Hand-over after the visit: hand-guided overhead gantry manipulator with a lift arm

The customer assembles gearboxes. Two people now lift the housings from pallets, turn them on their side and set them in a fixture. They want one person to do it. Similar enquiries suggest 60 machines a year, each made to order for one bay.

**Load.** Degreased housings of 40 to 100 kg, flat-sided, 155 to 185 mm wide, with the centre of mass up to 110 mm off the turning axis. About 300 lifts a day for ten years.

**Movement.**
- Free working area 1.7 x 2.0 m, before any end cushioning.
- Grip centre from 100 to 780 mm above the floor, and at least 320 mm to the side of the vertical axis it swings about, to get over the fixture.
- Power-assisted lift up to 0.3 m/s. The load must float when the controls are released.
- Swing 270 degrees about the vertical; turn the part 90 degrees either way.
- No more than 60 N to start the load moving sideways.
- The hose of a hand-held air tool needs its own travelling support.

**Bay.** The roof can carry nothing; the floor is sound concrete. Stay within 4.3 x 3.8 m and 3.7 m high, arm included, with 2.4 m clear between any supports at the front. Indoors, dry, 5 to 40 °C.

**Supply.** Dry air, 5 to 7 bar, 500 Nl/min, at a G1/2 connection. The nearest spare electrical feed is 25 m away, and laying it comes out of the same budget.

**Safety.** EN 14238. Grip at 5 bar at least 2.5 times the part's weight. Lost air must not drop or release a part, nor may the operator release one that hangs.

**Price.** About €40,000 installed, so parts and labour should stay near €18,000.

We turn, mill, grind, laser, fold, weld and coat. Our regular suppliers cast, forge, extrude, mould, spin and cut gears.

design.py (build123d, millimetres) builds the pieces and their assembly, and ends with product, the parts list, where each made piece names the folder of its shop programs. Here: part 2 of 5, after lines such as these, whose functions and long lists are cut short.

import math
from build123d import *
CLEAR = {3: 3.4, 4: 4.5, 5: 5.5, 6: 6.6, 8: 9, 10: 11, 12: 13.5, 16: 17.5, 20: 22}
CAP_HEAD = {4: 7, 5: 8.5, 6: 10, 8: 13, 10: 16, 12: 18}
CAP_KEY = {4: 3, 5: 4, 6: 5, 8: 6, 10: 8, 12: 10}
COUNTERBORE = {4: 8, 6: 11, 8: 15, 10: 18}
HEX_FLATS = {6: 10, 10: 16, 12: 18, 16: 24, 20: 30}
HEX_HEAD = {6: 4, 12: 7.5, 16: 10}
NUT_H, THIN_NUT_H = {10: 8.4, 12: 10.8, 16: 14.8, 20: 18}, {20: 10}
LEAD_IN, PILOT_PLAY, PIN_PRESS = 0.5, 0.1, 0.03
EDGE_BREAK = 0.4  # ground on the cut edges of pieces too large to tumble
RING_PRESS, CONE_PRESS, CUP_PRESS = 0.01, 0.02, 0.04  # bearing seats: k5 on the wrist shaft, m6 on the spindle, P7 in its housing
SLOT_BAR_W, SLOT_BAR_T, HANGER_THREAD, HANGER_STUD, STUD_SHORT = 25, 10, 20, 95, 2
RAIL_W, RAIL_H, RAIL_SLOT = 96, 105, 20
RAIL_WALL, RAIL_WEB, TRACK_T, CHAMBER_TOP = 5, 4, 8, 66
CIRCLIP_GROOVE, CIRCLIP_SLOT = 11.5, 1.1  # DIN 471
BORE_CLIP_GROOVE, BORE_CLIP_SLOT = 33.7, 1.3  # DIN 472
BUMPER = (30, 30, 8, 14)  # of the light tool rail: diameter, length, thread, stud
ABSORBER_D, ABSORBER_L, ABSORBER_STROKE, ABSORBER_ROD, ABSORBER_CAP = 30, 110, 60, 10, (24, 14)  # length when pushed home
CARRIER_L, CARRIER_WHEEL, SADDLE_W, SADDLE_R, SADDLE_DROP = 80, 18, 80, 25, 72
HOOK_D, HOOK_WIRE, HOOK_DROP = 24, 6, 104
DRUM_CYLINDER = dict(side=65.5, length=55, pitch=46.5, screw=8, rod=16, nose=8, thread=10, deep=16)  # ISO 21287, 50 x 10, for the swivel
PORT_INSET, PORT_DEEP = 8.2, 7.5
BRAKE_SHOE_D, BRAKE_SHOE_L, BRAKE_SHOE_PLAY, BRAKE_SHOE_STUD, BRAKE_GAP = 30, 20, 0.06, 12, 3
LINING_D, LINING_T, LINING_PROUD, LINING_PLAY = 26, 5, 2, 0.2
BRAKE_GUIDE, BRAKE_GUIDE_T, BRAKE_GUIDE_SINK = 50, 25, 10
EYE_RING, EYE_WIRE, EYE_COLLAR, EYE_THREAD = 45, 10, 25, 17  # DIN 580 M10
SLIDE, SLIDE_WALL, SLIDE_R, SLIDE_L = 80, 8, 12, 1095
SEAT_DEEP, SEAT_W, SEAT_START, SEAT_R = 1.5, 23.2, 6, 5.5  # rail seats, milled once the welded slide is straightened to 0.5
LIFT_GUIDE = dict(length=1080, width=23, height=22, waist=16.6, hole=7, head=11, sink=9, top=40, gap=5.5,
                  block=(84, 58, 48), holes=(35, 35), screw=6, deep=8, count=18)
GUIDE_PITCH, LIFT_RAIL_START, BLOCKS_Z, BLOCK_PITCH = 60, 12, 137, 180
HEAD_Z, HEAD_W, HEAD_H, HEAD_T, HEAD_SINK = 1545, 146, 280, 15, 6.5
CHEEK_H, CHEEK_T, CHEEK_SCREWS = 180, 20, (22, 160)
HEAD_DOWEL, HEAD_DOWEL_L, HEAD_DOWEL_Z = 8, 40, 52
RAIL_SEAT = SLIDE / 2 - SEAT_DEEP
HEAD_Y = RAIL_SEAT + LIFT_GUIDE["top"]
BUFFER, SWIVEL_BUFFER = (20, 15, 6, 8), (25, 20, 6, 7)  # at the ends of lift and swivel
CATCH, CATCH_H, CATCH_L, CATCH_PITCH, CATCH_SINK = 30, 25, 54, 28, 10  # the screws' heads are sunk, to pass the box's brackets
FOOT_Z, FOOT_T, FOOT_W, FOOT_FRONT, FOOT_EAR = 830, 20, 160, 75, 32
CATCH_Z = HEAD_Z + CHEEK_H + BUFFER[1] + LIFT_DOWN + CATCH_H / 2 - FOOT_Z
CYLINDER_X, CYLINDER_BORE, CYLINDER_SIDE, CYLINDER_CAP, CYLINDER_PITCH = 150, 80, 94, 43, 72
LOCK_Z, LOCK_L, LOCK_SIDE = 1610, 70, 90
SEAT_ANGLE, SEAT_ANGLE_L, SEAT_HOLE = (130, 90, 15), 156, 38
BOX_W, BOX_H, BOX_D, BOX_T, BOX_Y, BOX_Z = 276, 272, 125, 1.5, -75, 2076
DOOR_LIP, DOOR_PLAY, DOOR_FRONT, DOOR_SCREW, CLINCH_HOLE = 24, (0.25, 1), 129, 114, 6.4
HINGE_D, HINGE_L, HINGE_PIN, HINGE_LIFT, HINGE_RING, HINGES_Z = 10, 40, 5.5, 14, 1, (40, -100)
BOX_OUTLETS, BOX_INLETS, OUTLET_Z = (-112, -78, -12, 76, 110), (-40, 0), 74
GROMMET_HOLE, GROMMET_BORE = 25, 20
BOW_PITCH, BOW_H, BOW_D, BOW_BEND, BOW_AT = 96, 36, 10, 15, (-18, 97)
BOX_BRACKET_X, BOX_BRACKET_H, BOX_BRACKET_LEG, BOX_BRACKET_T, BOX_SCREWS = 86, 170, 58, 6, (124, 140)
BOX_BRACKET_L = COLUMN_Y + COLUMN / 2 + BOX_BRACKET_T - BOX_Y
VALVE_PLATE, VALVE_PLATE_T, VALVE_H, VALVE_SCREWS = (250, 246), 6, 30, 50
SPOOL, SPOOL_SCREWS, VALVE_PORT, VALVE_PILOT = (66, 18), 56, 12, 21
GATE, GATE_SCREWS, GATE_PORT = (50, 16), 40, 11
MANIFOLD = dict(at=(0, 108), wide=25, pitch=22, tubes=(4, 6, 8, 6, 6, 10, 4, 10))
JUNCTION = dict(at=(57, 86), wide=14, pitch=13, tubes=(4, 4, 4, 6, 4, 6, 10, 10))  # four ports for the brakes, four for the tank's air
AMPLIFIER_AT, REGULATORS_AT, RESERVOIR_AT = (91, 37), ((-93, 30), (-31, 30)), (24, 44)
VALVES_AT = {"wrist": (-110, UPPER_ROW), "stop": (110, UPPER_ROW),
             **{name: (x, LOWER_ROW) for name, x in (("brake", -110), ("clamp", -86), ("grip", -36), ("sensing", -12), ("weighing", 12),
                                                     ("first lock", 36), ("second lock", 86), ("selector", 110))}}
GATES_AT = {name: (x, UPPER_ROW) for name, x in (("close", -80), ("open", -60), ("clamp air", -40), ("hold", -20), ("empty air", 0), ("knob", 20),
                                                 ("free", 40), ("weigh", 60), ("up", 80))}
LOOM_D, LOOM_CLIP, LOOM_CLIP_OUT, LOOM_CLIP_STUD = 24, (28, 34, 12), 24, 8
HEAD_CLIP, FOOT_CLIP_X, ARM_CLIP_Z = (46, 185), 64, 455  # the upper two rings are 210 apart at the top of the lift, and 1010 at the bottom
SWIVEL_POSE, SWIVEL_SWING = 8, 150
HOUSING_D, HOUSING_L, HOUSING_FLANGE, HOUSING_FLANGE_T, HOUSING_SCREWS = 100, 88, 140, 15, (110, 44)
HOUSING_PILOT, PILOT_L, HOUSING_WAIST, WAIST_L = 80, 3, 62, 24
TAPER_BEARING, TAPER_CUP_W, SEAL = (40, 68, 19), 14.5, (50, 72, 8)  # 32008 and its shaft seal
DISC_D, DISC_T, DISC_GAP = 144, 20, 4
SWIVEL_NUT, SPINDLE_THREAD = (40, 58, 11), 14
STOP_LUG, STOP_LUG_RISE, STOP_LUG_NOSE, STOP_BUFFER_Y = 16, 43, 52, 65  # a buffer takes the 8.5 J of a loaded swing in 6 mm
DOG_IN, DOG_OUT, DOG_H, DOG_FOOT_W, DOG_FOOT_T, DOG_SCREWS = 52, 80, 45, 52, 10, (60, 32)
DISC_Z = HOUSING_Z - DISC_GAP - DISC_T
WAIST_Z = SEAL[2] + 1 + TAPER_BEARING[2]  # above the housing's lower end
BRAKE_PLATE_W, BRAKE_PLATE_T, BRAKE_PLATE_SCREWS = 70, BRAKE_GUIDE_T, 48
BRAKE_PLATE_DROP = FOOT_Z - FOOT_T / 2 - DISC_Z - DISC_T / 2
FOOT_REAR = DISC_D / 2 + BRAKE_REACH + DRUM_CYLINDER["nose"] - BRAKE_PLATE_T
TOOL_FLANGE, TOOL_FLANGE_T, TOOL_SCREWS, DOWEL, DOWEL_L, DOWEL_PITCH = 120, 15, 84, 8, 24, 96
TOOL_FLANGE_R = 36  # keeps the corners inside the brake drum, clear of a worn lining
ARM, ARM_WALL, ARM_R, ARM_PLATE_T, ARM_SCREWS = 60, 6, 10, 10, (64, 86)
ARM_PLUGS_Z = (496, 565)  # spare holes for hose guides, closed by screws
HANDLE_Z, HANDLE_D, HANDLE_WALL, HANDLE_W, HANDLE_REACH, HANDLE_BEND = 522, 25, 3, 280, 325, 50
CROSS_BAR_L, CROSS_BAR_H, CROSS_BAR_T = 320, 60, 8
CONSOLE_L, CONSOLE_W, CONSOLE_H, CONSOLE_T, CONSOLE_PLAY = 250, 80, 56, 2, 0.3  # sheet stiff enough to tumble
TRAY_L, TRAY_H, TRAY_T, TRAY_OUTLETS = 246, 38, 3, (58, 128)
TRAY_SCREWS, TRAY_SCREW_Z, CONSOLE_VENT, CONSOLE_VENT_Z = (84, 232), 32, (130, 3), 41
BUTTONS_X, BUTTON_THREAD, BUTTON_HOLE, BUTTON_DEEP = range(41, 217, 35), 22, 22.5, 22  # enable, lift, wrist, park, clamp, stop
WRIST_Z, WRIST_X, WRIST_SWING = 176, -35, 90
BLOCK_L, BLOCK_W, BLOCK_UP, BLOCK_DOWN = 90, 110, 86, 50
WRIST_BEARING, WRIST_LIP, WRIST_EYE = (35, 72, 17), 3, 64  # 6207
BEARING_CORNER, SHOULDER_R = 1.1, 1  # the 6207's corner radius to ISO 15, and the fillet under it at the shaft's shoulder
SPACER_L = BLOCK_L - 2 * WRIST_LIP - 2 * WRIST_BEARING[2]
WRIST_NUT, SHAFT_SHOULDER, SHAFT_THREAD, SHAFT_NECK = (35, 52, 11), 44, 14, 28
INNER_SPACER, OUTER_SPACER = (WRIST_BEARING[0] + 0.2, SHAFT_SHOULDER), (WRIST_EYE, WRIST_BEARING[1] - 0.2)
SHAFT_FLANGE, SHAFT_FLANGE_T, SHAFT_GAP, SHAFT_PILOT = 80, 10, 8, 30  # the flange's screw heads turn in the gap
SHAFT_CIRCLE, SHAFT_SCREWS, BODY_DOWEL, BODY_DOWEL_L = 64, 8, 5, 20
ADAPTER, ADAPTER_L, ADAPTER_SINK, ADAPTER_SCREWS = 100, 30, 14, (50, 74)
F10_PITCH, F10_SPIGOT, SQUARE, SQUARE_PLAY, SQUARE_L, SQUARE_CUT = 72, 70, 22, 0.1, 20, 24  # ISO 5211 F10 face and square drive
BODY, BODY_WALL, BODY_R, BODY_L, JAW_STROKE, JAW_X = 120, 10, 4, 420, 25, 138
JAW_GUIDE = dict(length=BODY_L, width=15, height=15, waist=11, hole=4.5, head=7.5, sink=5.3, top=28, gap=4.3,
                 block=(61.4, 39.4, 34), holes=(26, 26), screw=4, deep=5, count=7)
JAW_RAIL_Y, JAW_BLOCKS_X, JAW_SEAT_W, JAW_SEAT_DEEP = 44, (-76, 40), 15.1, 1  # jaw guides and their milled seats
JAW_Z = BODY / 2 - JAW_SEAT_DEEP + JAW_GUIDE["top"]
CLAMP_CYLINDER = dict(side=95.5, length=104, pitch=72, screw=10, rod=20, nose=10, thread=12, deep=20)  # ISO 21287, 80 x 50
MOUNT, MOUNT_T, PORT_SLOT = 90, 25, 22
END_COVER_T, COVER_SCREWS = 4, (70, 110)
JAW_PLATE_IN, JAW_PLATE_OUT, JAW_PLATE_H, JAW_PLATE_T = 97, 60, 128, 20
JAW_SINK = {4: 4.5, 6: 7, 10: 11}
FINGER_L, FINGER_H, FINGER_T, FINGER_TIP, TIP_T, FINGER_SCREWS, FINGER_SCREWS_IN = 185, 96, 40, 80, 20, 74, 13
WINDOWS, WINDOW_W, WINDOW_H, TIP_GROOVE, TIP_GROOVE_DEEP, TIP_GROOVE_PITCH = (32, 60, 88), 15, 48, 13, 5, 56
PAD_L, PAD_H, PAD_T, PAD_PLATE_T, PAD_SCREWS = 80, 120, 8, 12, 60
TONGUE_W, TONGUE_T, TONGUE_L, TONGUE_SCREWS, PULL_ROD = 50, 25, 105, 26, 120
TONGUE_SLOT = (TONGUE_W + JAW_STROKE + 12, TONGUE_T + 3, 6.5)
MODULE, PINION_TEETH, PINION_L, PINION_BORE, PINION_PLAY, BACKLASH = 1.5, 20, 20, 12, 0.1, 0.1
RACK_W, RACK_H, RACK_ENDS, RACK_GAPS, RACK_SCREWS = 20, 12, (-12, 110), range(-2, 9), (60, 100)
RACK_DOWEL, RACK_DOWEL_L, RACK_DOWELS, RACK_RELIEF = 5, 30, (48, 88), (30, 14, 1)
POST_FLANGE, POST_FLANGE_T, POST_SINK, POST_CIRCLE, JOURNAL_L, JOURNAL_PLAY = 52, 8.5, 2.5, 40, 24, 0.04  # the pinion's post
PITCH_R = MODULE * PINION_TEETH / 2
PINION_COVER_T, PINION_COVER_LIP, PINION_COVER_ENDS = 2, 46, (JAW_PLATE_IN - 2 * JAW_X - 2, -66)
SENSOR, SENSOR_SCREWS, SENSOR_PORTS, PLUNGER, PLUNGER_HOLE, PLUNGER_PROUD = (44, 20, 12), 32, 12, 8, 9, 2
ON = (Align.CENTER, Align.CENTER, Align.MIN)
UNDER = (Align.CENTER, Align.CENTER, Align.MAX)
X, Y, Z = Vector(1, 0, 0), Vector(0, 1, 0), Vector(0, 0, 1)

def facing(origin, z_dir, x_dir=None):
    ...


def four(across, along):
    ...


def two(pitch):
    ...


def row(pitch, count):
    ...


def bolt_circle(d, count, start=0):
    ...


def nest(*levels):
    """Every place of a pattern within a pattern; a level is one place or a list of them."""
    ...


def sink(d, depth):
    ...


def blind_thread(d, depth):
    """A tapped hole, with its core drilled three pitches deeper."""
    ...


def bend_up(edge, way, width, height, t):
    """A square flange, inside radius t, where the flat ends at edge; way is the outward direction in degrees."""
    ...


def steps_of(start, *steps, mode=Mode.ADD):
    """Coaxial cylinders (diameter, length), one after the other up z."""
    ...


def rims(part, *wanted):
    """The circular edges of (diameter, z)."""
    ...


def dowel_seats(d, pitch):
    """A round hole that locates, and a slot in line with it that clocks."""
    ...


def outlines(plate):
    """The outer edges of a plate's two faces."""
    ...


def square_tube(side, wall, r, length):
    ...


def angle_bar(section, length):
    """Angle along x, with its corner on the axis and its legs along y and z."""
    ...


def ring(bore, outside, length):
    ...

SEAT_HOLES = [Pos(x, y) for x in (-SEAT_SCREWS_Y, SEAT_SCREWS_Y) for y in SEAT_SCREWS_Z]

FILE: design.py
def make_guide_cheek():
    """Both cheeks are finished together, to the width measured over the guide blocks."""
    with BuildPart() as cheek:
        Box(2 * HEAD_Y, CHEEK_H, CHEEK_T, align=(Align.CENTER, Align.MIN, Align.CENTER))
        with Locations(nest(Pos(0, LOCK_Z - SEAT_ANGLE[2] - HEAD_Z), SEAT_HOLES)):
            Hole(10 / 2)
        with Locations([facing((way * HEAD_Y, y, 0), X * way) for way in (-1, 1) for y in CHEEK_SCREWS]):
            blind_thread(8, 18)
        with Locations([facing((way * HEAD_Y, HEAD_DOWEL_Z, 0), X * way) for way in (-1, 1)]):
            sink(HEAD_DOWEL - PIN_PRESS, HEAD_DOWEL_L - HEAD_T + 4)
        with Locations(facing((0, 0, 0), -Y), facing((0, CHEEK_H, 0), Y)):
            blind_thread(BUFFER[2], 13)
    return cheek.part


def make_cylinder_seat():
    wall = SEAT_ANGLE[2]
    with BuildPart() as seat:
        angle_bar(SEAT_ANGLE, SEAT_ANGLE_L)
        with Locations((0, CYLINDER_X - HEAD_W / 2, wall)):
            sink(SEAT_HOLE, wall)
            with Locations(four(CYLINDER_PITCH, CYLINDER_PITCH)):  # ISO 15552, bore 80
                sink(CLEAR[10], wall)
        with Locations(nest(facing((0, 0, 0), -Y, X), SEAT_HOLES)):
            sink(CLEAR[10], wall)
    return seat.part


LIFT_RAILS = [facing((0, way * RAIL_SEAT, LIFT_RAIL_START + LIFT_GUIDE["length"] / 2), Y * way, Z) for way in (-1, 1)]
CATCHES = [facing((way * SLIDE / 2, 0, CATCH_Z), X * way, Y) for way in (-1, 1)]


def rail_seat():
    """For a size 25 profile rail, from the rail's middle; it stops short of the foot's weld and runs out at the top."""
    with BuildSketch() as seat:
        with Locations((SEAT_START - LIFT_RAIL_START - LIFT_GUIDE["length"] / 2, 0)):
            RectangleRounded(SLIDE_L + SEAT_R, SEAT_W, SEAT_R, align=(Align.MIN, Align.CENTER))
    return seat.sketch


def make_slide():
    with BuildPart() as slide:
        add(square_tube(SLIDE, SLIDE_WALL, SLIDE_R, SLIDE_L))
        for at in LIFT_RAILS:
            extrude(at * rail_seat(), amount=SEAT_DEEP, mode=Mode.SUBTRACT)
        with Locations(nest(LIFT_RAILS, row(GUIDE_PITCH, LIFT_GUIDE["count"]))):
            sink(6, SLIDE_WALL)
        with Locations(nest(CATCHES, two(CATCH_PITCH))):
            sink(8, SLIDE_WALL)
    return slide.part


def make_catch():
    """Lands on the guide head, and holds the slide if the coupling fails."""
    with BuildPart() as catch:
        Box(CATCH_L, CATCH_H, CATCH, align=ON)
        with Locations(nest(Pos(0, 0, CATCH), two(CATCH_PITCH))):
            CounterBoreHole(CLEAR[8] / 2, COUNTERBORE[8] / 2, CATCH_SINK)
    return catch.part


def make_foot_plate():
    with BuildPart() as foot:
        with BuildSketch() as outline:
            Polygon((-FOOT_W / 2, -FOOT_FRONT), (FOOT_W / 2, -FOOT_FRONT), (CYLINDER_X + FOOT_EAR, -FOOT_EAR), (CYLINDER_X + FOOT_EAR, FOOT_EAR),
                    (FOOT_W / 2, FOOT_REAR), (-FOOT_W / 2, FOOT_REAR), align=None)
            fillet(outline.vertices(), 15)
        extrude(amount=FOOT_T)
        Cylinder(HOUSING_PILOT / 2, PILOT_L + 1, align=ON, mode=Mode.SUBTRACT)
        chamfer(rims(foot, (HOUSING_PILOT, 0)), LEAD_IN)
        with Locations(four(*HOUSING_SCREWS)):
            Hole(CLEAR[10] / 2)
        with Locations((CYLINDER_X, 0)):
            Hole(20 / 2)  # M20 x 1.5 for the coupling
        with Locations(nest(facing((0, FOOT_REAR, FOOT_T / 2), Y, X), two(BRAKE_PLATE_SCREWS))):
            blind_thread(10, 18)
        with Locations(facing((FOOT_CLIP_X, -FOOT_FRONT, FOOT_T / 2), -Y)):
            blind_thread(6, 11)
    return foot.part


# ---------------------------------------------------------------- control box

def make_box_bracket():
    t = BOX_BRACKET_T
    with BuildPart() as bracket:
        Box(BOX_BRACKET_L - 4 * t, BOX_BRACKET_H, t, align=ON)
        for way in (-1, 1):
            bend_up((way * (BOX_BRACKET_L / 2 - 2 * t), 0), 90 - 90 * way, BOX_BRACKET_H, BOX_BRACKET_LEG, t)
            with Locations(nest(facing((way * BOX_BRACKET_L / 2, 0, BOX_BRACKET_X - BOX_SCREWS[0] / 2), X * way, Y), two(BOX_SCREWS[1]))):
                sink(6, t)
    return bracket.part


BOX_HOLES = [*[facing((x, -BOX_H / 2, OUTLET_Z), -Y) for x in BOX_OUTLETS], *[facing((x, BOX_H / 2, OUTLET_Z), Y) for x in BOX_INLETS]]
BOW = facing((BOW_AT[0], BOX_H / 2, BOW_AT[1]), Y, X)


def break_folded(tray, corners):
    """Breaks the rims of a folded tray; one cut across each open corner breaks both flanges that meet there."""
    chamfer(tray.edges().group_by(Axis.Z)[-1].filter_by(lambda edge: edge.length > 2 * BOX_T), EDGE_BREAK)
    across = (2 * BOX_T + EDGE_BREAK) * math.sqrt(2)
    with Locations(nest(corners, Rot(0, 0, 45))):
        Box(across, across, BOX_D, align=ON, mode=Mode.SUBTRACT)


def folded_box():
    flat_x, flat_y = BOX_W - 4 * BOX_T, BOX_H - 4 * BOX_T
    with BuildPart() as box:
        Box(flat_x, flat_y, BOX_T, align=ON)
        for way in (-1, 1):
            bend_up((way * flat_x / 2, 0), 90 - 90 * way, flat_y, BOX_D, BOX_T)
            bend_up((0, way * flat_y / 2), 90 * way, flat_x, BOX_D, BOX_T)
        with Locations(four(*BOX_SCREWS)):
            Hole(CLEAR[6] / 2)
        with Locations(BOX_HOLES):
            sink(GROMMET_HOLE, BOX_T)
        with Locations(nest(BOW, two(BOW_PITCH))):
            sink(CLEAR[5], BOX_T)
        with Locations(facing((BOX_W / 2, 0, DOOR_SCREW), X)):
            sink(CLINCH_HOLE, BOX_T)  # for an M5 clinch nut
    return box.part


def make_control_box():
    with BuildPart() as box:
        add(folded_box())
        break_folded(box, four(BOX_W, BOX_H))
    return box.part


DOOR_W, DOOR_H = (size + 2 * (BOX_T + play) for size, play in zip((BOX_W, BOX_H), DOOR_PLAY))


def folded_door():
    """Lipped on three sides; the fourth reaches over the hinges, which are tacked on with the door shut."""
    hinged, latched, flat_y = -BOX_W / 2, DOOR_W / 2 - 2 * BOX_T, DOOR_H - 4 * BOX_T
    with BuildPart() as door:
        with Locations((hinged, 0)):
            Box(latched - hinged, flat_y, BOX_T, align=(Align.MIN, Align.CENTER, Align.MIN))
            Box(HINGE_D + 4, flat_y - 10, BOX_T, align=ON)
        bend_up((latched, 0), 0, flat_y, DOOR_LIP, BOX_T)
        for way in (-1, 1):
            bend_up(((hinged + latched) / 2, way * flat_y / 2), 90 * way, latched - hinged, DOOR_LIP, BOX_T)
        with Locations(facing((DOOR_W / 2, 0, DOOR_FRONT - DOOR_SCREW), X)):
            sink(CLEAR[5], BOX_T)
    return door.part


def make_box_door():
    with BuildPart() as door:
        add(folded_door())
        break_folded(door, four(DOOR_W, DOOR_H)[2:])
        chamfer(door.edges().filter_by(Axis.Y).group_by(Axis.X)[0], EDGE_BREAK)
    return door.part


ON_PANEL = {name: Pos(*at) * Rot(0, 0, 90) for name, at in {**VALVES_AT, **GATES_AT, "reservoir": RESERVOIR_AT}.items()}


def on_panel(*names):
    return [ON_PANEL[name] for name in names]


VALVE_HOLES = [*nest(on_panel(*VALVES_AT), two(SPOOL_SCREWS)), *nest(on_panel(*GATES_AT), two(GATE_SCREWS)),
               *nest([ON_PANEL["reservoir"], *[Pos(*at) for at in (*REGULATORS_AT, AMPLIFIER_AT)]], two(VALVE_SCREWS)),
               *[at for size in (MANIFOLD, JUNCTION) for at in nest(Pos(*size["at"]), two(size["pitch"] * (len(size["tubes"]) + 1)))]]


def make_valve_plate():
    with BuildPart() as plate:
        with BuildSketch():
            RectangleRounded(*VALVE_PLATE, 6)
        extrude(amount=VALVE_PLATE_T)
        with Locations(four(*BOX_SCREWS)):
            Hole(CLEAR[6] / 2)
        with Locations(VALVE_HOLES):
            Hole(4 / 2)
    return plate.part


# ---------------------------------------------------------------- swivel

HOUSING_OUTSIDE = ((HOUSING_D, HOUSING_L - HOUSING_FLANGE_T), (HOUSING_FLANGE, HOUSING_FLANGE_T), (HOUSING_PILOT - PILOT_PLAY, PILOT_L))
HOUSING_INSIDE = ((SEAL[1], SEAL[2]), (TAPER_BEARING[1] - CUP_PRESS, WAIST_Z - SEAL[2]), (HOUSING_WAIST, WAIST_L),
                  (TAPER_BEARING[1] - CUP_PRESS, HOUSING_L + PILOT_L - WAIST_Z - WAIST_L))


def make_swivel_housing():
    top = HOUSING_L + PILOT_L
    with BuildPart() as housing:
        steps_of(0, *HOUSING_OUTSIDE)
        steps_of(0, *HOUSING_INSIDE, mode=Mode.SUBTRACT)
        chamfer(rims(housing, (HOUSING_D, 0), (SEAL[1], 0), (TAPER_BEARING[1], SEAL[2]), (TAPER_BEARING[1], top), (HOUSING_PILOT, top),
                     (HOUSING_FLANGE, HOUSING_L), (HOUSING_FLANGE, HOUSING_L - HOUSING_FLANGE_T)), LEAD_IN)
        with Locations(nest(Pos(0, 0, HOUSING_L), four(*HOUSING_SCREWS))):
            sink(10, HOUSING_FLANGE_T)
    return housing.part


RELIEF_L, RELIEF_DEEP = 3, 1.2  # run-out of the locknut threads
SPINDLE_SHOULDER = DISC_T + DISC_GAP + SEAL[2] + 1
SPINDLE_SEAT = 2 * TAPER_BEARING[2] + WAIST_L
DOG_HOLES = nest(Pos(0, -DOG_SCREWS[0]), two(DOG_SCREWS[1]))


def make_spindle():
    """Its flange is the brake drum and the tool flange's seat."""
    d = TAPER_BEARING[0]
    with BuildPart() as spindle:
        steps_of(0, (DISC_D, DISC_T), (SEAL[0], SPINDLE_SHOULDER - DISC_T), (d + CONE_PRESS, SPINDLE_SEAT - RELIEF_L),
                 (d - 2 * RELIEF_DEEP, RELIEF_L), (d, SPINDLE_THREAD))
        chamfer(rims(spindle, (DISC_D, 0), (DISC_D, DISC_T), (SEAL[0], SPINDLE_SHOULDER)), LEAD_IN)
        chamfer(rims(spindle, (d, SPINDLE_SHOULDER + SPINDLE_SEAT + SPINDLE_THREAD)), 1)
        with Locations(four(TOOL_SCREWS, TOOL_SCREWS)):
            Hole(12 / 2)
        with Locations(two(DOWEL_PITCH)):
            Hole((DOWEL - PIN_PRESS) / 2)
        with Locations(DOG_HOLES):
            Hole(8 / 2)
    return spindle.part


def dog_wedge():
    """At either end of the swing, one flank lies flat on a buffer."""
    lean = math.radians(180 - SWIVEL_SWING)
    apex = (STOP_LUG / 2 + SWIVEL_BUFFER[1]) / math.sin(lean)
    half = (DOG_OUT - apex) * math.tan(lean)
    with BuildSketch() as wedge:
        Polygon((0, -apex), (-half, -DOG_OUT), (half, -DOG_OUT), align=None)
        fillet(wedge.vertices(), 1)
    return wedge.sketch


def make_stop_dog():
    """Stands on the brake drum; drawn about the swivel's axis."""
    half, nose = DOG_FOOT_W / 2, DOG_FOOT_W / 4
    with BuildPart() as dog:
        with BuildSketch() as foot:
            side = ((half, -DOG_IN), (half, -DOG_SCREWS[0] - 5), (nose + 1, -DOG_OUT))
            Polygon(*[(-x, y) for x, y in side], *reversed(side), align=None)
            fillet(foot.vertices(), 1)
        extrude(amount=DOG_FOOT_T)
        extrude(dog_wedge(), amount=DOG_H)
        with Locations(DOG_HOLES):
            Hole(CLEAR[8] / 2)
    return dog.part


def make_brake_plate():
    """Hangs from the foot plate's rear edge, and guides the brake's shoe at the origin."""
    below = DRUM_CYLINDER["side"] / 2 + 2
    with BuildPart() as plate:
        with Locations((0, -below)):
            Box(BRAKE_PLATE_W, below + BRAKE_PLATE_DROP + FOOT_T / 2 + 2, BRAKE_PLATE_T, align=(Align.CENTER, Align.MIN, Align.MIN))
        Hole(BRAKE_SHOE_D / 2)
        chamfer(rims(plate, (BRAKE_SHOE_D, 0)), LEAD_IN)
        with Locations(nest(facing((0, 0, 0), -Z, X), four(DRUM_CYLINDER["pitch"], DRUM_CYLINDER["pitch"]))):
            CounterBoreHole(CLEAR[8] / 2, COUNTERBORE[8] / 2, BRAKE_GUIDE_SINK)
        with Locations(nest(Pos(0, BRAKE_PLATE_DROP), two(BRAKE_PLATE_SCREWS))):
            Hole(CLEAR[10] / 2)
    return plate.part


def make_stop_lug():
    """Stands on the brake plate, over the drum, with a buffer on each side for the drum's dog."""
    with BuildPart() as lug:
        Box(STOP_LUG, SWIVEL_BUFFER[0], FOOT_REAR - STOP_LUG_NOSE, align=ON)
        with Locations(facing((STOP_LUG / 2, 0, FOOT_REAR - STOP_BUFFER_Y), X)):
            sink(SWIVEL_BUFFER[2], STOP_LUG)
    return lug.part


# ---------------------------------------------------------------- arm and handle

def make_tool_flange():
    with BuildPart() as flange:
        with BuildSketch():
            RectangleRounded(TOOL_FLANGE, TOOL_FLANGE, TOOL_FLANGE_R)
        extrude(amount=TOOL_FLANGE_T)
        with Locations(four(TOOL_SCREWS, TOOL_SCREWS)):
            Hole(CLEAR[12] / 2)
        extrude(dowel_seats(DOWEL, DOWEL_PITCH), amount=TOOL_FLANGE_T, mode=Mode.SUBTRACT)
        chamfer(flange.edges(Select.LAST).group_by(Axis.Z)[-1], LEAD_IN)
    return flange.part


ARM_Z = WRIST_Z + BLOCK_UP + ARM_PLATE_T
ARM_PLUGS = [facing((-ARM / 2, 0, z - ARM_Z), -X) for z in ARM_PLUGS_Z]


def make_arm():
    with BuildPart() as arm:
        add(square_tube(ARM, ARM_WALL, ARM_R, DISC_Z - TOOL_FLANGE_T - ARM_Z))
        with Locations(facing((0, -ARM / 2, ARM_CLIP_Z - ARM_Z), -Y), *ARM_PLUGS):
            sink(6, ARM_WALL)
    return arm.part


def make_arm_plate():
    with BuildPart() as plate:
        with BuildSketch():
            RectangleRounded(BLOCK_L, BLOCK_W, 3)
        extrude(amount=ARM_PLATE_T)
        with Locations(four(*ARM_SCREWS)):
            Hole(CLEAR[8] / 2)
        Hole(12 / 2)  # vents the arm while it is welded
    return plate.part


def make_handle():
    with BuildPart() as handle:
        with BuildLine():
            FilletPolyline((0, -HANDLE_W / 2), (HANDLE_REACH, -HANDLE_W / 2), (HANDLE_REACH, HANDLE_W / 2), (0, HANDLE_W / 2), radius=HANDLE_BEND)
        with BuildSketch(Plane.YZ):
            with Locations((-HANDLE_W / 2, 0)):
                Circle(HANDLE_D / 2)
                Circle(HANDLE_D / 2 - HANDLE_WALL, mode=Mode.SUBTRACT)
        sweep()
    return handle.part


def make_handle_bar():
    with BuildPart() as bar:
        Box(CROSS_BAR_L, CROSS_BAR_H, CROSS_BAR_T, align=ON)
        chamfer(outlines(bar), EDGE_BREAK)
    return bar.part


TRAY_W = CONSOLE_W - 2 * (CONSOLE_T + CONSOLE_PLAY)


def make_console_tray():
    with BuildPart() as tray:
        Box(TRAY_L, TRAY_W - 4 * TRAY_T, TRAY_T, align=(Align.MIN, Align.CENTER, Align.MIN))
        with Locations([(x, 0) for x in TRAY_OUTLETS]):
            Hole(GROMMET_HOLE / 2)
        for way in (-1, 1):
            bend_up((TRAY_L / 2, way * (TRAY_W / 2 - 2 * TRAY_T)), 90 * way, TRAY_L, TRAY_H, TRAY_T)
            with Locations([facing((x, way * TRAY_W / 2, TRAY_SCREW_Z), Y * way) for x in TRAY_SCREWS]):
                sink(3, TRAY_T)
    return tray.part


def make_console_cover():
    """Drawn face down; the handle bar closes its open end."""
    flat_x, flat_y = CONSOLE_L - 2 * CONSOLE_T, CONSOLE_W - 4 * CONSOLE_T
    with BuildPart() as cover:
        Box(flat_x, flat_y, CONSOLE_T, align=(Align.MIN, Align.CENTER, Align.MIN))
        with Locations([(x, 0) for x in BUTTONS_X]):
            Hole(BUTTON_HOLE / 2)
        bend_up((flat_x, 0), 0, flat_y, CONSOLE_H, CONSOLE_T)
        for way in (-1, 1):
            bend_up((flat_x / 2, way * flat_y / 2), 90 * way, flat_x, CONSOLE_H, CONSOLE_T)
            with Locations([facing((x, way * CONSOLE_W / 2, CONSOLE_H - TRAY_SCREW_Z), Y * way) for x in TRAY_SCREWS]):
                sink(CLEAR[3], CONSOLE_T)
            with BuildSketch(facing((sum(TRAY_SCREWS) / 2, way * CONSOLE_W / 2, CONSOLE_H - CONSOLE_VENT_Z), Y * way, X)):
                SlotOverall(*CONSOLE_VENT)  # lets out the valves' exhaust
            extrude(amount=-CONSOLE_T, mode=Mode.SUBTRACT)
    return cover.part


# ---------------------------------------------------------------- wrist

ADAPTER_HOLES = nest(Pos(0, ADAPTER_SCREWS[1]), two(ADAPTER_SCREWS[0]))


def make_wrist_block():
    with BuildPart() as block:
        with Locations((0, -BLOCK_DOWN)):
            Box(BLOCK_W, BLOCK_DOWN + BLOCK_UP, BLOCK_L, align=(Align.CENTER, Align.MIN, Align.MIN))
        steps_of(0, (WRIST_EYE, WRIST_LIP), (WRIST_BEARING[1], BLOCK_L - WRIST_LIP), mode=Mode.SUBTRACT)
        chamfer(rims(block, (WRIST_BEARING[1], BLOCK_L)), LEAD_IN)
        with Locations(nest(Pos(0, 0, BLOCK_L), ADAPTER_HOLES)):
            blind_thread(10, 18)
        with Locations(nest(facing((0, BLOCK_UP, BLOCK_L / 2), Y, Z), four(*ARM_SCREWS))):
            blind_thread(8, 18)
    return block.part


SHAFT_END = BLOCK_L + ADAPTER_L + SQUARE_L
SHAFT_FACE = -SHAFT_GAP - SHAFT_FLANGE_T
SHAFT_THREAD_END = BLOCK_L - WRIST_LIP + SHAFT_THREAD
SHAFT_HOLES, SHAFT_DOWELS = bolt_circle(SHAFT_CIRCLE, SHAFT_SCREWS, 180 / SHAFT_SCREWS), two(SHAFT_CIRCLE)


def make_wrist_shaft():
    d = WRIST_BEARING[0]
    with BuildPart() as shaft:
        steps_of(SHAFT_FACE - PILOT_L, (SHAFT_PILOT - PILOT_PLAY, PILOT_L), (SHAFT_FLANGE, SHAFT_FLANGE_T), (SHAFT_SHOULDER, SHAFT_GAP + WRIST_LIP),
                 (d + RING_PRESS, BLOCK_L - 2 * WRIST_LIP - RELIEF_L), (d - 2 * RELIEF_DEEP, RELIEF_L), (d, SHAFT_THREAD),
                 (SHAFT_NECK, SHAFT_END - SHAFT_THREAD_END))
        fillet(rims(shaft, (d, WRIST_LIP)), SHOULDER_R)
        chamfer(rims(shaft, (SHAFT_PILOT, SHAFT_FACE - PILOT_L), (SHAFT_FLANGE, SHAFT_FACE), (SHAFT_FLANGE, -SHAFT_GAP)), LEAD_IN)
        chamfer(rims(shaft, (d, SHAFT_THREAD_END), (SHAFT_NECK, SHAFT_END)), 1)
        with BuildSketch(Plane.XY.offset(SHAFT_END)):
            Circle(SHAFT_NECK)
            Rectangle(SQUARE - SQUARE_PLAY, SQUARE - SQUARE_PLAY, mode=Mode.SUBTRACT)  # ISO 5211 square
        extrude(amount=-SQUARE_CUT, mode=Mode.SUBTRACT)
        with Locations(SHAFT_HOLES):
            Hole(CLEAR[6] / 2)
        with Locations(SHAFT_DOWELS):
            Hole((BODY_DOWEL - PIN_PRESS) / 2)
    return shaft.part


def spacer(bore, outside):
    with BuildPart() as sleeve:
        add(ring(bore, outside, SPACER_L))
        chamfer(sleeve.edges().filter_by(GeomType.CIRCLE), LEAD_IN)
    return sleeve.part


def make_inner_spacer():
    return spacer(*INNER_SPACER)


def make_outer_spacer():
    return spacer(*OUTER_SPACER)


def make_actuator_adapter():
    """Its spigot holds the bearings' outer rings; it comes off with the actuator, by two screws."""
    with BuildPart() as adapter:
        with Locations((0, -BLOCK_DOWN)):
            Box(ADAPTER, BLOCK_DOWN + BLOCK_UP, ADAPTER_L, align=(Align.CENTER, Align.MIN, Align.MIN))
        Cylinder((WRIST_BEARING[1] - PILOT_PLAY) / 2, WRIST_LIP, align=UNDER)
        with Locations((0, 0, ADAPTER_L)):
            CounterBoreHole(WRIST_EYE / 2, F10_SPIGOT / 2, PILOT_L)
        chamfer(rims(adapter, (WRIST_BEARING[1], -WRIST_LIP), (F10_SPIGOT, ADAPTER_L)), LEAD_IN)
        with Locations(nest(facing((0, 0, 0), -Z, X), four(F10_PITCH, F10_PITCH))):
            CounterBoreHole(CLEAR[10] / 2, COUNTERBORE[10] / 2, ADAPTER_SINK)
        with Locations(ADAPTER_HOLES):
            Hole(CLEAR[10] / 2)
    return adapter.part


# ---------------------------------------------------------------- clamp

JAW_RAILS = [Pos(0, way * JAW_RAIL_Y, BODY / 2 - JAW_SEAT_DEEP) for way in (-1, 1)]
PINION_POST, POST_HOLES = Pos(0, 0, BODY / 2 - POST_SINK), bolt_circle(POST_CIRCLE, 4, 45)
BODY_BACK = facing((0, 0, -BODY / 2), -Z, X)
BODY_ENDS = [facing((way * BODY_L / 2, 0, 0), X * way, Z) for way in (-1, 1)]
CYLINDER_BACK = TONGUE_W / 2 + MOUNT_T - JAW_X
PORT_SLOTS_X = [CYLINDER_BACK + z + JAW_STROKE / 2 for z in (PORT_INSET, CLAMP_CYLINDER["length"] - PORT_INSET)]

def make_clamp_body():
    with BuildPart() as body:
        with BuildSketch(Plane.YZ):
            RectangleRounded(BODY, BODY, BODY_R)
            Rectangle(BODY - 2 * BODY_WALL, BODY - 2 * BODY_WALL, mode=Mode.SUBTRACT)
        extrude(amount=BODY_L / 2, both=True)
        with BuildSketch(Plane.XY.offset(BODY / 2)):
            with Locations(two(2 * JAW_X - JAW_STROKE)):
                RectangleRounded(*TONGUE_SLOT)
        extrude(amount=-BODY_WALL, mode=Mode.SUBTRACT)
        with Locations(JAW_RAILS):
            Box(BODY_L, JAW_SEAT_W, JAW_SEAT_DEEP, align=ON, mode=Mode.SUBTRACT)  # seat of a size 15 profile rail
            with Locations(row(GUIDE_PITCH, JAW_GUIDE["count"])):
                sink(4, BODY_WALL)
        with Locations(PINION_POST):
            Cylinder(POST_FLANGE / 2, POST_SINK, align=ON, mode=Mode.SUBTRACT)
            with Locations(POST_HOLES):
                sink(4, BODY_WALL)
        chamfer(rims(body, (POST_FLANGE, BODY / 2)), LEAD_IN)
        with Locations(BODY_BACK):
            sink(SHAFT_PILOT, BODY_WALL)
            with Locations(SHAFT_HOLES):
                sink(6, BODY_WALL)
        extrude(BODY_BACK * dowel_seats(BODY_DOWEL, SHAFT_CIRCLE), amount=-BODY_WALL, mode=Mode.SUBTRACT)
        chamfer(body.edges(Select.LAST).group_by(Axis.Z)[0], LEAD_IN)
        with BuildSketch(Plane.XZ.offset(-BODY / 2)):
            with Locations([(x, 0) for x in PORT_SLOTS_X]):
                SlotCenterToCenter(JAW_STROKE, PORT_SLOT)  # the cylinder's fittings travel with it
        extrude(amount=BODY_WALL, mode=Mode.SUBTRACT)
        with Locations(nest(BODY_ENDS, four(*COVER_SCREWS))):
            blind_thread(5, 14)
    return body.part


def make_cylinder_mount():
    """Joins the back of the floating clamp cylinder to the far jaw's tongue."""
    with BuildPart() as mount:
        Box(MOUNT, MOUNT, MOUNT_T, align=ON)
        Hole(12 / 2)
        with Locations(four(CLAMP_CYLINDER["pitch"], CLAMP_CYLINDER["pitch"])):
            Hole(CLEAR[10] / 2)
    return mount.part


def make_end_cover():
    with BuildPart() as cover:
        with BuildSketch():
            RectangleRounded(BODY, BODY, BODY_R)
        extrude(amount=END_COVER_T)
        with Locations(four(*COVER_SCREWS)):
            Hole(CLEAR[5] / 2)
    return cover.part


JAW_BLOCKS = [Pos(x, way * JAW_RAIL_Y) for x in JAW_BLOCKS_X for way in (-1, 1)]
JAW_BLOCK_HOLES = nest(JAW_BLOCKS, four(*JAW_GUIDE["holes"]))
PINION_COVER_HOLES = JAW_BLOCKS[:2]  # between the screws of the inner blocks
RACK_Y = PITCH_R - MODULE + RACK_H / 2
RACK_HOLES, RACK_PINS = ([Pos(x - JAW_X, RACK_Y) for x in xs] for xs in (RACK_SCREWS, RACK_DOWELS))
FINGER_HOLES = nest(facing((FINGER_SCREWS_IN - FINGER_T / 2, 0, 0), -Z, Y), two(FINGER_SCREWS))


def rack_relief():
    """Lets the other jaw's rack pass under the plate."""
    with BuildSketch() as relief:
        with Locations((-JAW_PLATE_IN, -RACK_Y)):
            SlotOverall(2 * RACK_RELIEF[0], RACK_RELIEF[1])
    return relief.sketch


def make_jaw_plate():
    with BuildPart() as plate:
        with Locations((-JAW_PLATE_IN, 0)):
            Box(JAW_PLATE_IN + JAW_PLATE_OUT, JAW_PLATE_H, JAW_PLATE_T, align=(Align.MIN, Align.CENTER, Align.MIN))
        extrude(rack_relief(), amount=RACK_RELIEF[2], mode=Mode.SUBTRACT)
        for d, holes in ((4, JAW_BLOCK_HOLES), (6, RACK_HOLES), (10, two(TONGUE_SCREWS))):
            with Locations(nest(Pos(0, 0, JAW_PLATE_T), holes)):
                CounterBoreHole(CLEAR[d] / 2, COUNTERBORE[d] / 2, JAW_SINK[d])
        with Locations(nest(Pos(0, 0, JAW_PLATE_T), PINION_COVER_HOLES)):
            blind_thread(5, 9)
        with Locations(RACK_PINS):
            Hole(RACK_DOWEL / 2)
        with Locations(FINGER_HOLES):
            CounterBoreHole(CLEAR[10] / 2, COUNTERBORE[10] / 2, JAW_SINK[10])
    return plate.part


PAD_X = FINGER_L - PAD_L / 2
TIP_GROOVES = [Pos(FINGER_L, way * TIP_GROOVE_PITCH / 2) for way in (-1, 1)]


def make_finger():
    """Along x from its root, with its gripping side on z = 0."""
    with BuildPart() as finger:
        Box(FINGER_L, FINGER_H, TIP_T, align=(Align.MIN, Align.CENTER, Align.MIN))
        Box(FINGER_L - FINGER_TIP, FINGER_H, FINGER_T, align=(Align.MIN, Align.CENTER, Align.MIN))
        with BuildSketch():
            with Locations([(x, 0) for x in WINDOWS]):
                SlotOverall(WINDOW_H, WINDOW_W, rotation=90)
        extrude(amount=FINGER_T, mode=Mode.SUBTRACT)
        with BuildSketch(Plane.XY.offset(TIP_T)):
            with Locations(TIP_GROOVES):
                SlotOverall(2 * FINGER_TIP - TIP_GROOVE, TIP_GROOVE)
        extrude(amount=-TIP_GROOVE_DEEP, mode=Mode.SUBTRACT)
        with Locations(nest(facing((0, 0, FINGER_SCREWS_IN), -X, Y), two(FINGER_SCREWS))):
            blind_thread(10, 24)
        with Locations(nest(Pos(PAD_X, 0), two(PAD_SCREWS))):
            Hole(CLEAR[6] / 2)
        with Locations((PAD_X, 0, TIP_T)):
            Hole(PLUNGER_HOLE / 2)
            with Locations(two(SENSOR_SCREWS)):
                blind_thread(4, 10)
    return finger.part


def make_pad_plate():
    with BuildPart() as plate:
        Box(PAD_L, PAD_H, PAD_PLATE_T, align=ON)
        Hole(PLUNGER_HOLE / 2)
        with Locations(two(PAD_SCREWS)):
            Hole(6 / 2)
    return plate.part


def make_jaw_pad():
    """At friction 0.6 the two pads hold 2830 N, nearly three times the payload."""
    with BuildPart() as pad:
        with BuildSketch():
            RectangleRounded(PAD_L, PAD_H, 3)
        extrude(amount=PAD_T)
        Hole(PLUNGER_HOLE / 2 + 1.5)  # room for the rubber to bulge
    return pad.part


def make_drive_tongue():
    """Reaches from a jaw's plate into the body, to the cylinder's axis."""
    with BuildPart() as tongue:
        Box(TONGUE_W, TONGUE_T, TONGUE_L, align=UNDER)
        with Locations(two(TONGUE_SCREWS)):
            blind_thread(10, 19)
        with Locations(facing((TONGUE_W / 2, 0, -JAW_Z), X)):
            sink(CLEAR[12], TONGUE_W)
    return tongue.part


def make_rack():
    """Its pitch line lies on the x axis, and its teeth point to -y."""
    half, slope = (math.pi * MODULE / 2 + BACKLASH) / 2, math.tan(math.radians(20))
    with BuildPart() as rack:
        with BuildSketch():
            with Locations((RACK_ENDS[0], -MODULE)):
                Rectangle(RACK_ENDS[1] - RACK_ENDS[0], RACK_H, align=Align.MIN)
            with Locations([(k * math.pi * MODULE, 0) for k in RACK_GAPS]):
                Polygon(*[(way * (half - y * slope), y) for way, y in ((-1, -MODULE), (1, -MODULE), (1, 1.25 * MODULE), (-1, 1.25 * MODULE))],
                        align=None, mode=Mode.SUBTRACT)
        extrude(amount=-RACK_W)
        for d, xs in ((6, RACK_SCREWS), (RACK_DOWEL - PIN_PRESS, RACK_DOWELS)):
            with Locations([(x, RACK_Y - PITCH_R) for x in xs]):
                Hole(d / 2)
    return rack.part


POST_CLIP = POST_FLANGE_T + PINION_L + 2 * PINION_PLAY


def make_pinion_post():
    """With the wrist on its side, payload and jaws hang on it through the racks: 1.1 kN, or 65 MPa at the journal's root."""
    journal = PINION_BORE - JOURNAL_PLAY
    with BuildPart() as post:
        steps_of(0, (POST_FLANGE - PILOT_PLAY, POST_FLANGE_T), (journal, JOURNAL_L))
        chamfer(rims(post, (journal, POST_FLANGE_T + JOURNAL_L)), LEAD_IN)
        with Locations((0, 0, POST_CLIP)):
            add(ring(CIRCLIP_GROOVE, PINION_BORE, CIRCLIP_SLOT), mode=Mode.SUBTRACT)
        with Locations(nest(Pos(0, 0, POST_FLANGE_T), POST_HOLES)):
            CounterBoreHole(CLEAR[4] / 2, COUNTERBORE[4] / 2, JAW_SINK[4])
    return post.part


def make_pinion():
    base, root, tip = PITCH_R * math.cos(math.radians(20)), PITCH_R - 1.25 * MODULE, PITCH_R + MODULE

    def involute(r):
        angle = math.acos(min(base / r, 1))
        return math.tan(angle) - angle

    def flank(r, way):
        angle = (math.pi * MODULE / 2 - BACKLASH) / (2 * PITCH_R) + involute(PITCH_R) - involute(r)
        return r * math.cos(angle), way * r * math.sin(angle)

    with BuildSketch() as tooth:
        with BuildLine():
            for way in (-1, 1):
                Polyline((0, 0), flank(root, way), flank(base, way))
                Spline(*[flank(base + (tip - base) * k / 5, way) for k in range(6)])
            ThreePointArc(flank(tip, -1), (tip, 0), flank(tip, 1))
        make_face()
    with BuildPart() as pinion:
        with BuildSketch():
            Circle(root)
            with PolarLocations(0, PINION_TEETH):
                add(tooth.sketch)
        extrude(amount=PINION_L, dir=Z)
        Hole(PINION_BORE / 2)
        chamfer(rims(pinion, (PINION_BORE, PINION_L)), LEAD_IN)
    return pinion.part


def make_pinion_cover():
    """Screwed to one jaw's plate, it slides over the other's; its lips close the gap above and below."""
    free, root = PINION_COVER_ENDS
    with BuildPart() as cover:
        with Locations((free, 0)):
            Box(root - free, JAW_PLATE_H, PINION_COVER_T, align=(Align.MIN, Align.CENTER, Align.MIN))
        with Locations(PINION_COVER_HOLES):
            Hole(CLEAR[5] / 2)
        for way in (-1, 1):
            bend_up(((free + root) / 2, way * JAW_PLATE_H / 2), 90 * way, root - free, PINION_COVER_LIP, PINION_COVER_T)
    return cover.part


# ---------------------------------------------------------------- standard parts

def hexagon(flats, start, length, mode=Mode.ADD):
    with BuildSketch(Plane.XY.offset(start)) as section:
        RegularPolygon(flats / 2, 6, major_radius=False)
    extrude(section.sketch, amount=length, mode=mode)


def make_cap_screw(d, length):
    with BuildPart() as screw:
        steps_of(-length, (d, length), (CAP_HEAD[d], d))
        hexagon(CAP_KEY[d], d, -0.55 * d, Mode.SUBTRACT)
    return screw.part


def make_button_screw(d, length):
    head, high = {3: 5.7, 5: 9.5, 10: 17.5}[d] / 2, 0.55 * d
    with BuildPart() as screw:
        with BuildSketch(Plane.XZ):
            with BuildLine():
                Polyline((0.4 * head, high), (0, high), (0, -length), (d / 2, -length), (d / 2, 0), (head, 0), (head, 0.15 * high))
                RadiusArc((0.4 * head, high), (head, 0.15 * high), 1.6 * head)
            make_face()
        revolve()
        hexagon(0.55 * d, high, -0.3 * d, Mode.SUBTRACT)
    return screw.part


def make_hex_bolt(d, length):
    with BuildPart() as bolt:
        Cylinder(d / 2, length, align=UNDER)
        hexagon(HEX_FLATS[d], 0, HEX_HEAD[d])
    return bolt.part


def make_nut(d, flats=None, high=None):
    with BuildPart() as nut:
        hexagon(flats or HEX_FLATS[d], 0, high or NUT_H[d])
        Hole(d / 2)
    return nut.part


def make_thin_nut(d):
    return make_nut(d, high=THIN_NUT_H[d])


def make_nylon_nut(d):
    with BuildPart() as nut:
        hexagon(HEX_FLATS[d], 0, NUT_H[d])
        with Locations((0, 0, NUT_H[d])):
            Cone(0.47 * HEX_FLATS[d], 0.4 * HEX_FLATS[d], 0.3 * d, align=ON)
        Hole(d / 2)
    return nut.part


def make_rod(d, length, align=UNDER):
    with BuildPart() as rod:
        Cylinder(d / 2, length, align=align)
        chamfer(rod.edges().filter_by(GeomType.CIRCLE), 0.6)
    return rod.part


def make_bow_handle():
    with BuildPart() as handle:
        with BuildLine(Plane.XZ):
            FilletPolyline((-BOW_PITCH / 2, 0), (-BOW_PITCH / 2, BOW_H), (BOW_PITCH / 2, BOW_H), (BOW_PITCH / 2, 0), radius=BOW_BEND)
        with BuildSketch():
            with Locations((-BOW_PITCH / 2, 0)):
                Circle(BOW_D / 2)
        sweep()
        with Locations(nest(two(BOW_PITCH), facing((0, 0, 0), -Z))):
            sink(5, 12)
    return handle.part


def make_brake_pad():
    with BuildPart() as lining:
        Cylinder(LINING_D / 2, LINING_T, align=ON)
    return lining.part


def make_clinch_nut():
    with BuildPart() as nut:
        steps_of(-0.9, (CLINCH_HOLE, 0.9), (8.7, 2))
        Hole(5 / 2)
    return nut.part


def make_slot_nut():
    with BuildPart() as nut:
        Box(SLOT_BAR_W, SLOT_BAR_W, SLOT_BAR_T, align=ON)
        Hole(10 / 2)
    return nut.part


def make_eye_bolt():
    with BuildPart() as bolt:
        steps_of(-EYE_THREAD, (10, EYE_THREAD), (EYE_COLLAR, 6))
        with Locations(facing((0, 0, EYE_RING / 2 + 1), Y, X)):
            Torus((EYE_RING - EYE_WIRE) / 2, EYE_WIRE / 2)
    return bolt.part


def make_circlip():
    with BuildPart() as clip:
        with BuildSketch():
            with Locations((0, 0.35)):
                Circle(CIRCLIP_GROOVE / 2 + 1.45)
            with Locations([(way * 3.3, -6.3) for way in (-1, 1)]):
                Circle(1.8)
                Circle(0.8, mode=Mode.SUBTRACT)
            Circle(CIRCLIP_GROOVE / 2, mode=Mode.SUBTRACT)
            Rectangle(3.3, 10, align=(Align.CENTER, Align.MAX), mode=Mode.SUBTRACT)
        extrude(amount=1)
    return clip.part


def make_bore_circlip():
    with BuildPart() as clip:
        with BuildSketch():
            Circle(BORE_CLIP_GROOVE / 2)
            with Locations((0, -0.7)):
                Circle(BORE_CLIP_GROOVE / 2 - 2.5, mode=Mode.SUBTRACT)
            with Locations([(way * 5.5, -12.3) for way in (-1, 1)]):
                Circle(2.7)
                Circle(1.25, mode=Mode.SUBTRACT)
            Rectangle(6.6, 20, align=(Align.CENTER, Align.MAX), mode=Mode.SUBTRACT)
        extrude(amount=1.2)
    return clip.part


def make_locknut(bore, outside, high):
    with BuildPart() as nut:
        add(ring(bore, outside, high))
        with PolarLocations(outside / 2, 4):
            Box(5, 6, high, align=ON, mode=Mode.SUBTRACT)
    return nut.part


def make_bearing_ring(size, outer):
    bore, outside, width = size
    middle = bore + 0.32 * (outside - bore)
    if outer:
        return ring(middle + 0.1, outside, width)
    with BuildPart() as inner:
        add(ring(bore, middle, width))
        fillet(rims(inner, (bore, 0), (bore, width)), BEARING_CORNER)
    return inner.part


def make_taper_cup():
    with BuildPart() as cup:
        Cylinder(TAPER_BEARING[1] / 2, TAPER_CUP_W, align=ON)
        Cone(28.25, 31.85, TAPER_CUP_W, align=ON, mode=Mode.SUBTRACT)
    return cup.part


def make_taper_cone():
    """The inner ring, with its rollers drawn as their envelope."""
    bore, _, width = TAPER_BEARING
    with BuildPart() as cone:
        with BuildSketch(Plane.XZ):
            Polygon((bore / 2, 0), (23, 0), (23, 2), (28.7, 2), (31.8, TAPER_CUP_W), (27.5, 16), (27.5, width), (bore / 2, width), align=None)
        revolve()
    return cone.part


def make_shaft_seal():
    bore, outside, width = SEAL
    with BuildPart() as seal:
        add(ring(bore, outside, width))
        with Locations((0, 0, 2)):
            add(ring(bore + 5, outside - 4, width), mode=Mode.SUBTRACT)
    return seal.part


def make_buffer(d, length, thread, stud):
    with BuildPart() as buffer:
        steps_of(-stud, (thread, stud), (d, length))
        fillet(rims(buffer, (d, length)), 1)
    return buffer.part


ABSORBER_BODY = ABSORBER_L - ABSORBER_CAP[1]


def make_absorber():
    with BuildPart() as body:
        steps_of(-BUMPER[3], BUMPER[2:])
        hexagon(24, 0, 8)
        steps_of(8, (ABSORBER_D, ABSORBER_BODY - 8))
        with Locations((0, 0, ABSORBER_BODY)):
            sink(ABSORBER_ROD + 0.1, ABSORBER_STROKE + 22)
    return body.part


def make_absorber_rod():
    with BuildPart() as rod:
        steps_of(ABSORBER_BODY - 20, (ABSORBER_ROD, ABSORBER_STROKE + 20), ABSORBER_CAP)
        chamfer(rims(rod, (ABSORBER_CAP[0], ABSORBER_L + ABSORBER_STROKE)), 1)
    return rod.part


def make_roller(d, width, collar, thread, stud):
    with BuildPart() as roller:
        steps_of(-stud, (thread, stud), (thread + 5, collar), (d, width))
        chamfer(rims(roller, (d, collar), (d, collar + width)), LEAD_IN)
        hexagon(thread / 2, collar + width, -4, Mode.SUBTRACT)
    return roller.part


def make_grommet(panel):
    with BuildPart() as grommet:
        steps_of(-panel, (GROMMET_HOLE, panel), (GROMMET_HOLE + 5, 2))
        with Locations((0, 0, -panel)):
            Cone(GROMMET_HOLE / 2 - 0.5, GROMMET_HOLE / 2 + 0.6, 4, align=UNDER)
        Hole(GROMMET_BORE / 2)
        fillet(rims(grommet, (GROMMET_HOLE + 5, 2), (GROMMET_BORE, 2)), 0.8)
    return grommet.part


CLIP_RING = facing((0, 0, LOOM_CLIP_OUT), Y, X)


def make_loom_clip():
    with BuildPart() as clip:
        steps_of(-LOOM_CLIP_STUD, (6, LOOM_CLIP_STUD), (10, LOOM_CLIP_OUT))
        with Locations(CLIP_RING):
            Cylinder(LOOM_CLIP[1] / 2, LOOM_CLIP[2])
            Cylinder(LOOM_CLIP[0] / 2, LOOM_CLIP[2], mode=Mode.SUBTRACT)
    return clip.part


HINGE_AXIS = facing((0, 0, HINGE_D / 2), Y)


def make_hinge_half(pin):
    """The barrel lies along y, on z = 0."""
    way = -1 if pin else 1
    with BuildPart() as half:
        with Locations(HINGE_AXIS * Pos(0, 0, way * (HINGE_L + HINGE_RING) / 4)):
            Cylinder(HINGE_D / 2, (HINGE_L - HINGE_RING) / 2)
        fillet(half.edges().filter_by(GeomType.CIRCLE).sort_by(Axis.Y)[0 if pin else -1], 0.36 * HINGE_D)
        with Locations(HINGE_AXIS):
            if pin:
                steps_of(-HINGE_RING, (HINGE_PIN, HINGE_LIFT + HINGE_RING))
                chamfer(half.edges().filter_by(GeomType.CIRCLE).sort_by(Axis.Y)[-1], 0.15 * HINGE_PIN)
            else:
                steps_of(0, (HINGE_PIN + 0.2, HINGE_LIFT + 1), mode=Mode.SUBTRACT)
    return half.part


def make_hinge_ring():
    with BuildPart() as washer:
        with Locations(HINGE_AXIS):
            Cylinder(HINGE_D / 2, HINGE_RING - 0.04)
            Cylinder(HINGE_PIN / 2 + 0.1, HINGE_RING, mode=Mode.SUBTRACT)
    return washer.part


# ---------------------------------------------------------------- bought guides and hose carriers

def guide_bar(guide, length, play, mode=Mode.ADD):
    w, n, h = guide["width"] / 2 + play, guide["waist"] / 2 + play, guide["height"]
    side = [(w, -play), (w, 0.45 * h), (n, 0.58 * h), (n, 0.68 * h), (w, 0.8 * h), (w, 0.95 * h + play), (w - 0.05 * h, h + play)]
    with BuildSketch(Plane.YZ) as section:
        Polygon(*side, *[(-y, z) for y, z in reversed(side)], align=None)
    extrude(section.sketch, amount=length / 2, both=True, mode=mode)


def make_guide_rail(guide):
    with BuildPart() as bar:
        guide_bar(guide, guide["length"], 0)
        with Locations(nest(Pos(0, 0, guide["height"]), row(GUIDE_PITCH, guide["count"]))):
            CounterBoreHole(guide["hole"] / 2, guide["head"] / 2, guide["sink"])
    return bar.part


def make_guide_block(guide):
    over_caps, steel, wide = guide["block"]
    with BuildPart() as block:
        with Locations((0, 0, guide["gap"])):
            Box(steel, wide, guide["top"] - guide["gap"], align=ON)
            Box(over_caps, wide - 1.5, guide["top"] - guide["gap"] - 1.5, align=ON)
        guide_bar(guide, over_caps, 0.05, Mode.SUBTRACT)
        with Locations(nest(Pos(0, 0, guide["top"]), four(*guide["holes"]))):
            sink(guide["screw"], guide["deep"])
    return block.part


def make_hose_carrier():
    """Low enough to pass under the runway's stops."""
    with BuildPart() as carrier:
        with Locations((0, 0, -20)):
            Box(CARRIER_L, RAIL_SLOT - 1, 20 + TRACK_T + CARRIER_WHEEL, align=ON)
            Box(CARRIER_L - 20, 40, 19, align=ON)  # keeps it from lifting
            Box(16, 30, SADDLE_DROP - SADDLE_R - 20 + 2, align=UNDER)
        for x in (-25, 25):
            with Locations(facing((x, 0, TRACK_T + CARRIER_WHEEL / 2), Y)):
                steps_of(-24, (CARRIER_WHEEL, 12), (8, 24), (CARRIER_WHEEL, 12))
    return carrier.part


def make_hose_saddle():
    with BuildPart() as saddle:
        with Locations(facing((0, 0, -SADDLE_DROP), Y)):
            steps_of(-SADDLE_W / 2, (2 * SADDLE_R + 10, 4), (2 * SADDLE_R, SADDLE_W - 8), (2 * SADDLE_R + 10, 4))
            Cylinder(SADDLE_R - 6, SADDLE_W, mode=Mode.SUBTRACT)
        with Locations((0, 0, -SADDLE_DROP - 10)):
            Box(SADDLE_W, SADDLE_W, SADDLE_R, align=UNDER, mode=Mode.SUBTRACT)
        with Locations((0, 0, SADDLE_R - SADDLE_DROP - 2)):
            Box(16, 30, 2, align=ON, mode=Mode.SUBTRACT)
    return saddle.part


def make_carrier_hook():
    """Hangs from the crown of the saddle."""
    with BuildPart() as hook:
        with Locations(facing((0, 0, -SADDLE_DROP), Y)):
            Cylinder(SADDLE_R - 6, 2 * HOOK_WIRE)
        Box(2 * HOOK_WIRE, 2 * HOOK_WIRE, SADDLE_DROP, align=UNDER, mode=Mode.INTERSECT)
        steps_of((HOOK_D - HOOK_WIRE) / 2 - HOOK_DROP, (HOOK_WIRE - 1, HOOK_DROP - SADDLE_DROP))
        with Locations(facing((0, 0, -HOOK_DROP), Y, X)):
            Torus((HOOK_D - HOOK_WIRE) / 2, HOOK_WIRE / 2)
    return hook.part
